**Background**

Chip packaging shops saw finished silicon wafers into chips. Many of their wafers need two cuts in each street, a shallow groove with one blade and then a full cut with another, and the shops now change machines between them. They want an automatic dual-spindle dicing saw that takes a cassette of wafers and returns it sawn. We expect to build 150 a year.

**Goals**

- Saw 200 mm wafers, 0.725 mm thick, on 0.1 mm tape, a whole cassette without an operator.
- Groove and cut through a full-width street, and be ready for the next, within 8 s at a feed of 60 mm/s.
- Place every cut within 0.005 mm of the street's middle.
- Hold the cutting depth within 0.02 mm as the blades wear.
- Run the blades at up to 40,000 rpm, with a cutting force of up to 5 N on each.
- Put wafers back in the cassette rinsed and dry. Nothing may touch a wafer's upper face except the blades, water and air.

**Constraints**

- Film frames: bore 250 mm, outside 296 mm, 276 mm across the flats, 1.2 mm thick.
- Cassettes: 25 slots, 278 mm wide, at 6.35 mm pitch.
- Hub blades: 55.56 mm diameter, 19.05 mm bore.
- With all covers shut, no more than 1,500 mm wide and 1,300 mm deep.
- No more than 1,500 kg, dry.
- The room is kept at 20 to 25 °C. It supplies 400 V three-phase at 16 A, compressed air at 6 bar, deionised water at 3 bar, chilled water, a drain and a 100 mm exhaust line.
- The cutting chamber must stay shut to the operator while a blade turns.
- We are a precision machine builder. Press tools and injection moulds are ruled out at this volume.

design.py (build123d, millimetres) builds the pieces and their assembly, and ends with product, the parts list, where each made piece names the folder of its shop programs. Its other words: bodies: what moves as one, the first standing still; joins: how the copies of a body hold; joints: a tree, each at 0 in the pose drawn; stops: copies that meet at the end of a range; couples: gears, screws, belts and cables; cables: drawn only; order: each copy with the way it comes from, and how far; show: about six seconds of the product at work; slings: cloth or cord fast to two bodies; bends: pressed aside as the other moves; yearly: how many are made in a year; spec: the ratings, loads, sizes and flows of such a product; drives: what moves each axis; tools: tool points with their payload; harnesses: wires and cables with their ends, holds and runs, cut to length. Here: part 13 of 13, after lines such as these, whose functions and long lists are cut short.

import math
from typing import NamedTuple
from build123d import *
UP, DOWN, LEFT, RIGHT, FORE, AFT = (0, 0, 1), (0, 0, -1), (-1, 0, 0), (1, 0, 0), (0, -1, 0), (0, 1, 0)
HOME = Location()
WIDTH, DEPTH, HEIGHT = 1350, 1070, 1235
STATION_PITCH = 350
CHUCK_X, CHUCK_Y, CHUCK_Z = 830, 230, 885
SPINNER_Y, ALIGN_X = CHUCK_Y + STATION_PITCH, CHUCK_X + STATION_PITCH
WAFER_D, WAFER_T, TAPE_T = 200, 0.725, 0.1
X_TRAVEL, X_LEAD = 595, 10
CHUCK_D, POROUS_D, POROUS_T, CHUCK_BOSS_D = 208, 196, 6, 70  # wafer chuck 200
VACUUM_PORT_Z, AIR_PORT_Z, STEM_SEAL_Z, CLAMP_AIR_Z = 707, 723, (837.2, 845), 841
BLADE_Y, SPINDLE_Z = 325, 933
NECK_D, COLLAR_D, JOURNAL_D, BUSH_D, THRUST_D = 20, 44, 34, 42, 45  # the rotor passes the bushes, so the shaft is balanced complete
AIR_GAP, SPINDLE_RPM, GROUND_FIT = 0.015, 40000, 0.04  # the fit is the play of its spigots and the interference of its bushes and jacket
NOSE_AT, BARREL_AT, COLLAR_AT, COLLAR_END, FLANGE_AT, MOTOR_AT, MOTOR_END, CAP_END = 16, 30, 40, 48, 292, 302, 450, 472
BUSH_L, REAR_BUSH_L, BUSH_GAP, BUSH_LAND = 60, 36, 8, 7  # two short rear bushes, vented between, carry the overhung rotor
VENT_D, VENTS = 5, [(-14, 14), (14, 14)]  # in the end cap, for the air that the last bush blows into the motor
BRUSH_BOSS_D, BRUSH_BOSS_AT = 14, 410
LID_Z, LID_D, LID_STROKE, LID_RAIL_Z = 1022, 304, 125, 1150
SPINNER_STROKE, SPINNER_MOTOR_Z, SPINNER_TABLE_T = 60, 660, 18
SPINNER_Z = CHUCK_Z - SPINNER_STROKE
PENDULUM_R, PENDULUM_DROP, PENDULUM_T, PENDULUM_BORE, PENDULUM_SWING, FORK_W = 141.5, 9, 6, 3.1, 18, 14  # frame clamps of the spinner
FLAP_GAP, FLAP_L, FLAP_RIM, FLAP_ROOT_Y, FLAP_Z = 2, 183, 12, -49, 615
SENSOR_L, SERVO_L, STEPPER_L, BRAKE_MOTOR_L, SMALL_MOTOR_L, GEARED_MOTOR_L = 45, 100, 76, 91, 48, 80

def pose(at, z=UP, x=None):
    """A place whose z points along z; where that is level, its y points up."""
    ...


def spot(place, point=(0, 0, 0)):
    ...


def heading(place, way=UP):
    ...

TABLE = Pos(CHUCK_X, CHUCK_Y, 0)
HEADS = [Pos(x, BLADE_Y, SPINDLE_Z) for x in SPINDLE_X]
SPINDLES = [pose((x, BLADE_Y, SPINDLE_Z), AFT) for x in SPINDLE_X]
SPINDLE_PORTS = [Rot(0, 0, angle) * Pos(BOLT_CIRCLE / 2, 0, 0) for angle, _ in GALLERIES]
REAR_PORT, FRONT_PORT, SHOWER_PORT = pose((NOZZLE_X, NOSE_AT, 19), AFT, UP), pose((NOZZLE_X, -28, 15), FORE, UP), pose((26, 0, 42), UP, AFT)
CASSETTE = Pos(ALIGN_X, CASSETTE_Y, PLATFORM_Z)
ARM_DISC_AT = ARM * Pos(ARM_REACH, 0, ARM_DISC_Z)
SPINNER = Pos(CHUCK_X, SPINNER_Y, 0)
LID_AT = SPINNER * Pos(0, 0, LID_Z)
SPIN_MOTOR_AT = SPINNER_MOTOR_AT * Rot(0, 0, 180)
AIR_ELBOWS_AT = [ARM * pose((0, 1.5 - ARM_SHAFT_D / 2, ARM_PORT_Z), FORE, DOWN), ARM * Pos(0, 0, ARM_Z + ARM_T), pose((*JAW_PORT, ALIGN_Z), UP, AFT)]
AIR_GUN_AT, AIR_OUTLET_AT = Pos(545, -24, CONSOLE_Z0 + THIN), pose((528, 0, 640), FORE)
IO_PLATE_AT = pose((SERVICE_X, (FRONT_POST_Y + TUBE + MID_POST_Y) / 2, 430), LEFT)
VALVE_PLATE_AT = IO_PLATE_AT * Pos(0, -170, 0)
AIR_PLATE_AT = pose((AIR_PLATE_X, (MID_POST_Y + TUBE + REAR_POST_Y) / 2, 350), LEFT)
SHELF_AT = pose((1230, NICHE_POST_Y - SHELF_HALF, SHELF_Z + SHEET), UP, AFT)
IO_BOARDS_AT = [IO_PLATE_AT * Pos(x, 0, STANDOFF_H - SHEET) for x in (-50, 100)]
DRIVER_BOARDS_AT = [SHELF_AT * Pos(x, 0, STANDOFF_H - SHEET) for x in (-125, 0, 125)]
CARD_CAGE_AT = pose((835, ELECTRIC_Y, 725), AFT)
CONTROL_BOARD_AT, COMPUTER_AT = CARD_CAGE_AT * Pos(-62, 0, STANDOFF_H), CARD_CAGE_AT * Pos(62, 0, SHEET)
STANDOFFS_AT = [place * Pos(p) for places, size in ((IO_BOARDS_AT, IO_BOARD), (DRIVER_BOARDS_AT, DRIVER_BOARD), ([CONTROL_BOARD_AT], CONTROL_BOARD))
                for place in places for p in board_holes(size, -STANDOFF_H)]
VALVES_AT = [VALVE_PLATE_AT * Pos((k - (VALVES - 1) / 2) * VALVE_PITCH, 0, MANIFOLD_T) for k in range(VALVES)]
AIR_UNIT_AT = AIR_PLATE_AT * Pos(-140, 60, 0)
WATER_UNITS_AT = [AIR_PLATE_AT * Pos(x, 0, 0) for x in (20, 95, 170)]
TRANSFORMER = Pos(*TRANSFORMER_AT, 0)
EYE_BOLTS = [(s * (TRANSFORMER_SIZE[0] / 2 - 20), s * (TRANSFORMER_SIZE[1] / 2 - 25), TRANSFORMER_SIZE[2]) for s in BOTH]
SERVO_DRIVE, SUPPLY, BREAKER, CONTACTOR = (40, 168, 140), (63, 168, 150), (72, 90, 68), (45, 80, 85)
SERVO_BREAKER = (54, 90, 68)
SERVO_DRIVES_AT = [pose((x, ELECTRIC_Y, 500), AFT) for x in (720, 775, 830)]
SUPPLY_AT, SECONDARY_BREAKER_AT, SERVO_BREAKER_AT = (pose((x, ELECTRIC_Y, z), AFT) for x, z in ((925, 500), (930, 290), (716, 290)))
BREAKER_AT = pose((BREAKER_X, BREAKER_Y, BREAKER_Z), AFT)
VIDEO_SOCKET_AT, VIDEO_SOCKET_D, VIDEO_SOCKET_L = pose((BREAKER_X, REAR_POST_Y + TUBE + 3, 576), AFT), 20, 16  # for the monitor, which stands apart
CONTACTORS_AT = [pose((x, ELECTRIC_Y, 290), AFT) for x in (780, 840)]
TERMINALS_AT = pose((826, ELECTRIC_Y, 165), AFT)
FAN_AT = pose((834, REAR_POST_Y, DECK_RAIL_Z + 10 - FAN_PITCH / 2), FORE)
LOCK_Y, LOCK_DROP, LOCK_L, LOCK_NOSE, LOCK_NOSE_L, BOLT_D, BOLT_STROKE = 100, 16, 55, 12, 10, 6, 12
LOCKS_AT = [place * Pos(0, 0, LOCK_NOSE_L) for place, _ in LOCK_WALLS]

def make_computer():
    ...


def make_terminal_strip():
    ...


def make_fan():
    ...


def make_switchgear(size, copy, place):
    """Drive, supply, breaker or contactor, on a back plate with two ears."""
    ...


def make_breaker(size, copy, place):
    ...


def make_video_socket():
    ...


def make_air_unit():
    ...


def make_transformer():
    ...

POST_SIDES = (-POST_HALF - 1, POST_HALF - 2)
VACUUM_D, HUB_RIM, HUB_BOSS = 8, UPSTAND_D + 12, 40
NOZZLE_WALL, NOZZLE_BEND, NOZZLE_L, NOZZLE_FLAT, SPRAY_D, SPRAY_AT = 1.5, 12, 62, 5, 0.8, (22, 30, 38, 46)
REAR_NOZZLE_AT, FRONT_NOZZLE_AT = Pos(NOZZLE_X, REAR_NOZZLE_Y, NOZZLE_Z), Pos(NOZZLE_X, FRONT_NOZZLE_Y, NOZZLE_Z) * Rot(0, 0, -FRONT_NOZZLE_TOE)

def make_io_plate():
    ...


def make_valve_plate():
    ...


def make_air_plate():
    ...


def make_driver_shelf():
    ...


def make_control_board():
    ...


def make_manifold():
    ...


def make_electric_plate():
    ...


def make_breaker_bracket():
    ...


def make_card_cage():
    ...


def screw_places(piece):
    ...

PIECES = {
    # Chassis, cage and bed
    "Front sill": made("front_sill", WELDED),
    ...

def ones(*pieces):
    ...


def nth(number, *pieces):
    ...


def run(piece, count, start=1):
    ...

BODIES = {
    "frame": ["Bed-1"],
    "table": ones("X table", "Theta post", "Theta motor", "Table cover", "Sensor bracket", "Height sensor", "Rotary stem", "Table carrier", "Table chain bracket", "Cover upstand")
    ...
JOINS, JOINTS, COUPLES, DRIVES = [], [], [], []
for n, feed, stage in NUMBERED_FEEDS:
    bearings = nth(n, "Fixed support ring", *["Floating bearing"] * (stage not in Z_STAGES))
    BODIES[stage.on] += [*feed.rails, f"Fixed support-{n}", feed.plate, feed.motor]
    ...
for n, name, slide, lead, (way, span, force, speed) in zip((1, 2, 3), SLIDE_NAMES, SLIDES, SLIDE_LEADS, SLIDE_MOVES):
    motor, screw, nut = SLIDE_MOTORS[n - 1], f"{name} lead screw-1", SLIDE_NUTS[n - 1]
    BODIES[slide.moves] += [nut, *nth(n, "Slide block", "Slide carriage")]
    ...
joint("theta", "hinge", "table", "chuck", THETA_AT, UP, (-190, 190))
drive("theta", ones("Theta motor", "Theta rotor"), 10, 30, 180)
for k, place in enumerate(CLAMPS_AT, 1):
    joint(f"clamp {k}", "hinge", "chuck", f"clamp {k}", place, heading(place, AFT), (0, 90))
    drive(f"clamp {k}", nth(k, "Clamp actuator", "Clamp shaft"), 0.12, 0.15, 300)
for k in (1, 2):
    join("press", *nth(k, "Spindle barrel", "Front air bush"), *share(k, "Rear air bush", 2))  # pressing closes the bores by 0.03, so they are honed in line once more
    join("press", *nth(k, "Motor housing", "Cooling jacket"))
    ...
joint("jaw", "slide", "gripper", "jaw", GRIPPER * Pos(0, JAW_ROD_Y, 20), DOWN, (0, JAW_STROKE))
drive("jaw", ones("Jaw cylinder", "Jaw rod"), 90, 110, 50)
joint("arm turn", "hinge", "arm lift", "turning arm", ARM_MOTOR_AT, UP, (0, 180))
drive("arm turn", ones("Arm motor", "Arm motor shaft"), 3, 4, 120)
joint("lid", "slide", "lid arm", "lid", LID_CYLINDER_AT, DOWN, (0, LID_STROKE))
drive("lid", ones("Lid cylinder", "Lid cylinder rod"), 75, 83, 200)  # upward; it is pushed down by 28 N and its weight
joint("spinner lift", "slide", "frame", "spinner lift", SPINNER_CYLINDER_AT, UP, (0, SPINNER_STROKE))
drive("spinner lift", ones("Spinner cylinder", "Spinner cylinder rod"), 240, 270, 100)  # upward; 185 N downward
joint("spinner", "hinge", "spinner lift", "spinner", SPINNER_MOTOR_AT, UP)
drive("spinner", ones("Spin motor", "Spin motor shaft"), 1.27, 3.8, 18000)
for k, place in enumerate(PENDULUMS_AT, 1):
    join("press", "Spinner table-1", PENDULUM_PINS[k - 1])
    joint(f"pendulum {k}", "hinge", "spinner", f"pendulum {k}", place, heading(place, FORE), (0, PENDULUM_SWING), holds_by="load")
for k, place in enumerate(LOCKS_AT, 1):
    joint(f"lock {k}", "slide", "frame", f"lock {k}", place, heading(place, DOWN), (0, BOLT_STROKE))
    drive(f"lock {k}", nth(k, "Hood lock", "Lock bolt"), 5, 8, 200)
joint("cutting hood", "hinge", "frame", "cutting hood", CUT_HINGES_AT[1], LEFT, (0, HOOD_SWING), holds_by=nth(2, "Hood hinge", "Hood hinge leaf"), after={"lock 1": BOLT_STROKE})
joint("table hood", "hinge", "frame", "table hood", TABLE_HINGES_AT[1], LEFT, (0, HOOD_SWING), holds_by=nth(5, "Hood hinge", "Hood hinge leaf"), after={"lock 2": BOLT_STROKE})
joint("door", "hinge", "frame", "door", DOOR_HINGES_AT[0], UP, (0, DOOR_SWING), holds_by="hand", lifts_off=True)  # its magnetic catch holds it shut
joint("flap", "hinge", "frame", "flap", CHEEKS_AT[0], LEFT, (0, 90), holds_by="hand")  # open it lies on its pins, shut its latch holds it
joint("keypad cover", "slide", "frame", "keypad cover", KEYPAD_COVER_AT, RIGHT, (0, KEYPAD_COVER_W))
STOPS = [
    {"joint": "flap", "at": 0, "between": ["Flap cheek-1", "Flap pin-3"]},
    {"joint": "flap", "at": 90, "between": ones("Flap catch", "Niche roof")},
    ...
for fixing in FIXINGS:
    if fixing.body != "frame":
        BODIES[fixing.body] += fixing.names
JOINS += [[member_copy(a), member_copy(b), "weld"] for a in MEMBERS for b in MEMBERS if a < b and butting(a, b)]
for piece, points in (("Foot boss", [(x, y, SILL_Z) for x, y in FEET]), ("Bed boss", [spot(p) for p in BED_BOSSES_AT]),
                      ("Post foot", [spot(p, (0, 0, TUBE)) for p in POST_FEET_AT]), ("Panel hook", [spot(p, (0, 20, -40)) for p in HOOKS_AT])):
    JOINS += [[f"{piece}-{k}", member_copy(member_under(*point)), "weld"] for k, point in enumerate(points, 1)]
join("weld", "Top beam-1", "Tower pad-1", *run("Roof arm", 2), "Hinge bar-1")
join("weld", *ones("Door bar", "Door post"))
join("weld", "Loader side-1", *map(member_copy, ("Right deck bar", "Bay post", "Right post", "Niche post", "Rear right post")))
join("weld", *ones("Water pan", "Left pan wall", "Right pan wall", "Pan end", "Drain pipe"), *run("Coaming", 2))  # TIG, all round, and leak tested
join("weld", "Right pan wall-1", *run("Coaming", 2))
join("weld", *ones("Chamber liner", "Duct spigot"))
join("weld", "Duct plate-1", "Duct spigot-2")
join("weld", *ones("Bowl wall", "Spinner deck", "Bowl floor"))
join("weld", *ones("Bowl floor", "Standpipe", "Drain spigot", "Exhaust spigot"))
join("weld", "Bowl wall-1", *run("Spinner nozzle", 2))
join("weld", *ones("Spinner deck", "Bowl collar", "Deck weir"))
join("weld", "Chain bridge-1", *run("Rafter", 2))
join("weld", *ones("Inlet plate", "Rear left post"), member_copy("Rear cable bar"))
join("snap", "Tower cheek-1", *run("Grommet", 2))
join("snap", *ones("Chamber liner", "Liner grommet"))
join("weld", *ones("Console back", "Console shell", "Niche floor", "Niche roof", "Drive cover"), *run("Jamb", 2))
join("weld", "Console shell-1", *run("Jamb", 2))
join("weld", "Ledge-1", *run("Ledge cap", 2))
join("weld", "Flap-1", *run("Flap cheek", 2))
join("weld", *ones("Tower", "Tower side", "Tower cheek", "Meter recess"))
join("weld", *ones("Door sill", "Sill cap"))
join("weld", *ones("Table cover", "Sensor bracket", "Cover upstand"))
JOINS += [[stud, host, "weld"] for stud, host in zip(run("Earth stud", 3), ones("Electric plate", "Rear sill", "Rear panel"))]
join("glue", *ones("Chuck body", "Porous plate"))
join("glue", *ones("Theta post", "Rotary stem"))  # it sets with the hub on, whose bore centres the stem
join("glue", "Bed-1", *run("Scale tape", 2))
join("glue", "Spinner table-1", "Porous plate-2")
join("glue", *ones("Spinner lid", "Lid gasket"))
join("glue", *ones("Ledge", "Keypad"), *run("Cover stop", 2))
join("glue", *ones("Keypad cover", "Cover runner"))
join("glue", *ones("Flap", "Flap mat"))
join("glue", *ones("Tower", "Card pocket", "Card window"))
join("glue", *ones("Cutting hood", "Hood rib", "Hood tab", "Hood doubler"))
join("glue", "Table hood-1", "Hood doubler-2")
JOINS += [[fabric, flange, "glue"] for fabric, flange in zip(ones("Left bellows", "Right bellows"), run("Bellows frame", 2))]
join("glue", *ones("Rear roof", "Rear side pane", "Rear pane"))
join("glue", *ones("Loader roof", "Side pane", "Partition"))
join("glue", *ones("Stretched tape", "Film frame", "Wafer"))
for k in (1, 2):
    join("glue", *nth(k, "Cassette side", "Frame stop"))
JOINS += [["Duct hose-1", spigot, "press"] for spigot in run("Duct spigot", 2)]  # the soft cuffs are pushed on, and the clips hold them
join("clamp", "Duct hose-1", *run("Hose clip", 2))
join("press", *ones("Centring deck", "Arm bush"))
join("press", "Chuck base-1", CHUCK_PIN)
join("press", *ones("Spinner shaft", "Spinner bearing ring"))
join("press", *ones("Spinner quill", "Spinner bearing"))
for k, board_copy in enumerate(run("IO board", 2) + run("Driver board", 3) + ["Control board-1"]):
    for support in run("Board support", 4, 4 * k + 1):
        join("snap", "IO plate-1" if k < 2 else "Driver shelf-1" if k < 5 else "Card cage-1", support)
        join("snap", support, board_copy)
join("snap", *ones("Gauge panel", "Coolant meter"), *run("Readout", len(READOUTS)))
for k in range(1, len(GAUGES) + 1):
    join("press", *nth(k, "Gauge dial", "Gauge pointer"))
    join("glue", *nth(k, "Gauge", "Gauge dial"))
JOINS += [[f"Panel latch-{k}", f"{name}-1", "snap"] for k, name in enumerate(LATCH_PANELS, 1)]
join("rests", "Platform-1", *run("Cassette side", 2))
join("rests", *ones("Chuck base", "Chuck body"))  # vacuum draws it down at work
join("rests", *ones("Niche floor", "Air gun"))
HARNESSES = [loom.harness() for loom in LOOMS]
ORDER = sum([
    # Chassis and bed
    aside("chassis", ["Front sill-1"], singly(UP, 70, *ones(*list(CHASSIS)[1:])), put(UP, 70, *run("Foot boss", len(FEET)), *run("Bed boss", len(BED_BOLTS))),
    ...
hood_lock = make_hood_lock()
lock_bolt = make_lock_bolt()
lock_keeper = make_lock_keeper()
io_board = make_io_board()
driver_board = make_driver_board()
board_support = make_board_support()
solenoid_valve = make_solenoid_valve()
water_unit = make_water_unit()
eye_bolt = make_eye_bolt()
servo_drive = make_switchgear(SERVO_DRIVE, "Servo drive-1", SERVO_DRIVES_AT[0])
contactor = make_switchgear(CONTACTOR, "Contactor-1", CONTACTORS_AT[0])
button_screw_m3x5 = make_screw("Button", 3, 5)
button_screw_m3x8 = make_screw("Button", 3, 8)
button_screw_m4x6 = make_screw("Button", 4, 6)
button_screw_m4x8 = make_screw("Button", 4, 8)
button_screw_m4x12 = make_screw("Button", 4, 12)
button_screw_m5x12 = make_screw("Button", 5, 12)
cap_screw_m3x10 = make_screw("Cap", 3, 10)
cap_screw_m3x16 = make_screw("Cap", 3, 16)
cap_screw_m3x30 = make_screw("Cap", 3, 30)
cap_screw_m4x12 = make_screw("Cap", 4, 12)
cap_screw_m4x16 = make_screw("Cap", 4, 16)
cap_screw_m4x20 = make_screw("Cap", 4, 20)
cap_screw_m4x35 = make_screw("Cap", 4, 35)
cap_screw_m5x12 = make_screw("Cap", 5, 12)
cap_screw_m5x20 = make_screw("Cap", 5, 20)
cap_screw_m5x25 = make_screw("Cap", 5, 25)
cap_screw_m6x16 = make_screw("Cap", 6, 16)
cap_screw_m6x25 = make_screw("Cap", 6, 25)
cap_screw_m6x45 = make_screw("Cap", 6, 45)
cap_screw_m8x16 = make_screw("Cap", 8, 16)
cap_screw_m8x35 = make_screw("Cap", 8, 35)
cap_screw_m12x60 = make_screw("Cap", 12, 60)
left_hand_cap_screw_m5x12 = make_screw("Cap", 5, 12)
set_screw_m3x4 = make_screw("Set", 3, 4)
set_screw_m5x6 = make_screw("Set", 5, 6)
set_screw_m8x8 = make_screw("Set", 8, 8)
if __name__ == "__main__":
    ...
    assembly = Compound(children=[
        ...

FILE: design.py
        IO_PLATE_AT * make_io_plate(),  # IO plate-1
        VALVE_PLATE_AT * make_valve_plate(),  # Valve plate-1
        AIR_PLATE_AT * make_air_plate(),  # Air plate-1
        SHELF_AT * make_driver_shelf(),  # Driver shelf-1
        *[place * io_board for place in IO_BOARDS_AT],  # IO board
        *[place * driver_board for place in DRIVER_BOARDS_AT],  # Driver board
        *[place * board_support for place in STANDOFFS_AT],  # Board support
        VALVE_PLATE_AT * make_manifold(),  # Manifold-1
        *[place * solenoid_valve for place in VALVES_AT],  # Solenoid valve
        AIR_UNIT_AT * make_air_unit(),  # Air unit-1
        *[place * water_unit for place in WATER_UNITS_AT],  # Water unit
        TRANSFORMER * make_transformer(),  # Transformer-1

        *[TRANSFORMER * Pos(p) * eye_bolt for p in EYE_BOLTS],  # Eye bolt
        HOME * make_electric_plate(),  # Electric plate-1
        CARD_CAGE_AT * make_card_cage(),  # Card cage-1
        CONTROL_BOARD_AT * make_control_board(),  # Control board-1
        COMPUTER_AT * make_computer(),  # Computer-1
        TERMINALS_AT * make_terminal_strip(),  # Terminal strip-1
        FAN_AT * make_fan(),  # Fan-1
        *[place * hood_lock for place in LOCKS_AT],  # Hood lock
        *[place * lock_bolt for place in LOCKS_AT],  # Lock bolt
        *[place * lock_keeper for place in LOCKS_AT],  # Lock keeper
        *[place * servo_drive for place in SERVO_DRIVES_AT],  # Servo drive
        SUPPLY_AT * make_switchgear(SUPPLY, "Power supply-1", SUPPLY_AT),  # Power supply-1
        BREAKER_AT * make_breaker(BREAKER, "Main breaker-1", BREAKER_AT),  # Main breaker-1
        SECONDARY_BREAKER_AT * make_breaker(BREAKER, "Secondary breaker-1", SECONDARY_BREAKER_AT),  # Secondary breaker-1
        SERVO_BREAKER_AT * make_breaker(SERVO_BREAKER, "Servo breaker-1", SERVO_BREAKER_AT),  # Servo breaker-1
        HOME * make_breaker_bracket(),  # Breaker bracket-1
        VIDEO_SOCKET_AT * make_video_socket(),  # Video socket-1
        *[place * contactor for place in CONTACTORS_AT],  # Contactor
        *[place * button_screw_m3x5 for place in screw_places("Button screw M3x5")],  # Button screw M3x5
        *[place * button_screw_m3x8 for place in screw_places("Button screw M3x8")],  # Button screw M3x8
        *[place * button_screw_m4x6 for place in screw_places("Button screw M4x6")],  # Button screw M4x6
        *[place * button_screw_m4x8 for place in screw_places("Button screw M4x8")],  # Button screw M4x8
        *[place * button_screw_m4x12 for place in screw_places("Button screw M4x12")],  # Button screw M4x12
        *[place * button_screw_m5x12 for place in screw_places("Button screw M5x12")],  # Button screw M5x12
        *[place * cap_screw_m3x10 for place in screw_places("Cap screw M3x10")],  # Cap screw M3x10
        *[place * cap_screw_m3x16 for place in screw_places("Cap screw M3x16")],  # Cap screw M3x16
        *[place * cap_screw_m3x30 for place in screw_places("Cap screw M3x30")],  # Cap screw M3x30
        *[place * cap_screw_m4x12 for place in screw_places("Cap screw M4x12")],  # Cap screw M4x12
        *[place * cap_screw_m4x16 for place in screw_places("Cap screw M4x16")],  # Cap screw M4x16
        *[place * cap_screw_m4x20 for place in screw_places("Cap screw M4x20")],  # Cap screw M4x20
        *[place * cap_screw_m4x35 for place in screw_places("Cap screw M4x35")],  # Cap screw M4x35
        *[place * cap_screw_m5x12 for place in screw_places("Cap screw M5x12")],  # Cap screw M5x12
        *[place * cap_screw_m5x20 for place in screw_places("Cap screw M5x20")],  # Cap screw M5x20
        *[place * cap_screw_m5x25 for place in screw_places("Cap screw M5x25")],  # Cap screw M5x25
        *[place * cap_screw_m6x16 for place in screw_places("Cap screw M6x16")],  # Cap screw M6x16
        *[place * cap_screw_m6x25 for place in screw_places("Cap screw M6x25")],  # Cap screw M6x25
        *[place * cap_screw_m6x45 for place in screw_places("Cap screw M6x45")],  # Cap screw M6x45
        *[place * cap_screw_m8x16 for place in screw_places("Cap screw M8x16")],  # Cap screw M8x16
        *[place * cap_screw_m8x35 for place in screw_places("Cap screw M8x35")],  # Cap screw M8x35
        *[place * cap_screw_m12x60 for place in screw_places("Cap screw M12x60")],  # Cap screw M12x60
        *[place * left_hand_cap_screw_m5x12 for place in screw_places("Left-hand cap screw M5x12")],  # Left-hand cap screw M5x12
        *[place * set_screw_m3x4 for place in screw_places("Set screw M3x4")],  # Set screw M3x4
        *[place * set_screw_m5x6 for place in screw_places("Set screw M5x6")],  # Set screw M5x6
        *[place * set_screw_m8x8 for place in screw_places("Set screw M8x8")],  # Set screw M8x8
    ])

STREET_Y, CUTTING_Z = CHUCK_Y - BLADE_Y, -19.3

COIL, COIL_R, COIL_PITCH, COIL_TURNS = pose((497, -95, FLAP_Z + 27), (-0.6, -0.8, 0)), 18, 11, 9
AIR_GUN_HOSE = [
    ["frame", spot(AIR_OUTLET_AT, (0, 0, 12)), list(FORE)],
    *[["flap", spot(turn := COIL * Rot(0, 0, 90 * k) * Pos(0, COIL_R, COIL_PITCH * k / 4)), heading(turn, (-1, 0, 0.1))] for k in range(4 * COIL_TURNS + 1)],
    ["flap", [410, -110, FLAP_Z + 12], [0.3, 1, 0]],
    ["flap", [440, -55, FLAP_Z + 22], [1, 1, 0]],
    ["frame", spot(AIR_GUN_AT, (-12, 0, 10)), list(RIGHT)],
]


def flow(of, bar, inlet, outlet, clear):
    """A passage through made pieces, between the tubes that serve it."""
    return {"of": of, "bar": bar, "in": spot(inlet), "out": spot(outlet), "bore": clear}


FLOWS = [
    *[flow("water", 3, *[place * mouth * Pos(0, 0, CAP_END - 12) for mouth in SPINDLE_PORTS[1:]], 3) for place in SPINDLES],
    *[flow("air", 5.5, place * SPINDLE_PORTS[0] * Pos(0, 0, CAP_END - 12), place * Pos(0, BUSH_D / 2 - 1, COLLAR_END + BUSH_L / 2), 1.5) for place in SPINDLES],
    *[flow("air", 0.1, place * Pos(*VENTS[0], BRUSH_BOSS_AT), place * Pos(*VENTS[0], CAP_END - 2), 4) for place in SPINDLES],
    *[flow("water", 3, head * REAR_PORT * Pos(0, 0, -5), head * REAR_NOZZLE_AT * Pos(-SPRAY_AT[0], 0, 0), 2) for head in HEADS],
    *[flow("water", 3, head * FRONT_PORT * Pos(0, 0, -5), head * FRONT_NOZZLE_AT * Pos(-SPRAY_AT[0], 0, 0), 2) for head in HEADS],
    *[flow("water", 3, *[head * SHOWER_PORT * Pos(0, 0, z) for z in (-5, -24)], 1) for head in HEADS],
    flow("air", -0.8, TABLE * Pos(0, 0, CHUCK_Z - POROUS_T - 3), TABLE * Pos(POST_SIDES[0] + 2, 0, VACUUM_PORT_Z), 3),
    flow("air", 5.5, TABLE * Pos(POST_SIDES[0] + 2, 0, AIR_PORT_Z), TABLE * Pos(HUB_RIM / 2 - 2, 0, CLAMP_AIR_Z), 1),
    flow("air", -0.8, SPINNER * Pos(0, 0, SPINNER_Z - POROUS_T - 3), SPIN_MOTOR_AT * Pos(0, 0, -SERVO_L - 16), 3),
    flow("air", -0.8, *[place * Pos(0, 0, -5) for place in AIR_ELBOWS_AT[1::-1]], 2),
]

product = {
    "name": "Automatic dual-spindle dicing saw",
    "yearly": 150,
    "pieces": PIECES,
    "bodies": BODIES,
    "joins": JOINS,
    "joints": JOINTS,
    "stops": STOPS,
    "couples": COUPLES,
    "bends": [nth(k, "Barrel wiper", "Spindle barrel") for k in (1, 2)],  # the lip gives by the shutter's play
    "drives": DRIVES,
    "tools": [
        {"on": "Chuck body-1", "at": [CHUCK_X, CHUCK_Y, CHUCK_Z], "payload_kg": 0.5},
        *[{"on": f"Blade flange-{k}", "at": spot(place), "payload_kg": 0.02} for k, place in enumerate(HEADS, 1)],
        {"on": "Platform-1", "at": spot(CASSETTE), "payload_kg": 6},
        {"on": "Spinner table-1", "at": [CHUCK_X, SPINNER_Y, SPINNER_Z], "payload_kg": 0.5},
        {"on": "Arm disc-1", "at": spot(ARM_DISC_AT), "payload_kg": 0.3},
        {"on": "Spinner lid-1", "at": spot(LID_AT), "payload_kg": 0.3},
    ],
    "slings": [[cover, "frame", "table"] for cover in ones("Left bellows", "Right bellows")],  # fabric bellows, which fold as the table runs
    # Mains: 400 V three-phase 10 A by the cord, through the 16 A breaker in the rear panel to the transformer; from it 200 V through the 20 A earth-leakage breaker, all in 4 mm2.
    # 200 V through two contactors in series: two inverters (spindles, 6 A each) and three servo drives (X, theta, spinner, 2.8 A each).
    # 200 V 3 A ahead of the contactors: the power supply, 24 V 20 A, for computer and boards; the steppers' share passes the contactors' fourth poles.
    # Branches: a 10 A breaker for the servo drives; fuse terminals of 10 A for each inverter, and of 6 A for the power supply and each 24 V branch. Like nets in the strip are bridged.
    # Earth: studs on the switchgear plate, the chassis and the rear panel; motors, inverters and transformer by their cables.
    # Stop button, key switch, two hood locks and the door contact lie in two chains, each with its own relay and contactor; mirror contacts report a welded one.
    # The locks' solenoids are fed through the standstill relays of both inverters, so the hoods stay shut until the blades are at rest.
    # Home sensors go to the driver boards; readouts, blade and frame sensors and the reed switches of the lid and spinner cylinders to the IO boards.
    # Air, 5.5 bar: through the air unit to the spindles' bearings, the air gun and eleven valves (four for ejectors, one for drying air, six for cylinders).
    # Water, 3 bar: through three regulators with valves, and six flowmeters, to the blades' nozzles and the spinner; it leaves by the drains of pan and bowl, and the mist by their exhaust hoses.
    # Spindle coolant: from the building's chiller through a flowmeter to each jacket, and back through the indicator.
    "harnesses": HARNESSES,
    "cables": [{"d": 6, "finish": "black rubber", "through": AIR_GUN_HOSE}],  # the air gun's coiled hose
    "order": ORDER,
    "show": [
        {"move": {"X": -220, "Y1": STREET_Y, "Y2": STREET_Y - 10, "cassette lift": 140, "spindle 1": 1440, "spindle 2": 1440}, "seconds": 1},
        {"move": {"Z1": CUTTING_Z, "Z2": CUTTING_Z, "spindle 1": 2160, "spindle 2": 2160, "lid": LID_STROKE, **{f"pendulum {k}": PENDULUM_SWING for k in (1, 2, 3, 4)}, "spinner": 360}, "seconds": 0.5},
        {"move": {"X": -X_TRAVEL, "spindle 1": 4320, "spindle 2": 4320, "gripper": 380, "spinner": 1440}, "seconds": 1.5, "steady": True},
        {"move": {"Z1": 0, "Z2": 0, "spindle 1": 5040, "spindle 2": 5040, "lid": 0, **{f"pendulum {k}": 0 for k in (1, 2, 3, 4)}}, "seconds": 0.5},
        {"move": {"X": 0, "theta": 90, "Y1": 0, "Y2": 0, "gripper": 0, "spinner lift": SPINNER_STROKE, "cassette lift": 0, "lid arm": STATION_PITCH}, "seconds": 1},
        {"move": {"arm turn": 90, "lid": 120, "lock 1": BOLT_STROKE, "lock 2": BOLT_STROKE, **{f"clamp {k}": 90 for k in (1, 2, 3, 4)}}, "seconds": 0.7},
        {"move": {"arm lift": 70, "table hood": 80, "cutting hood": 80, "door": 90}, "seconds": 1.3},
    ],
    "spec": {
        "size": [WIDTH, None, HEIGHT],
        "grams": 1200000,
        "volts": 200,  # behind the transformer
        "watts": 5000,
        "wafer": WAFER_D,
        "rpm": SPINDLE_RPM,  # the shafts' first critical speed is 44000 on the bushes' static stiffness alone: 25, 20 and 20 N a micron
        "bar": 5.5,
        "mates": [["Chuck body-1", "wafer chuck 200"], ["Spinner table-1", "wafer chuck 200"], ["Blade flange-1", "blade spindle"], ["Blade flange-2", "blade spindle"],
                  ["Cassette side-1", "frame slots 200"]],
        "wetted": ones("Water pan", "Chamber liner", "Table cover", "Chuck body", "Bowl wall", "Bowl floor", "Spinner table") + run("Porous plate", 2) + run("Blade cover", 2),
        "meets": ["deionised water"],
        "flows": FLOWS,
    },
}
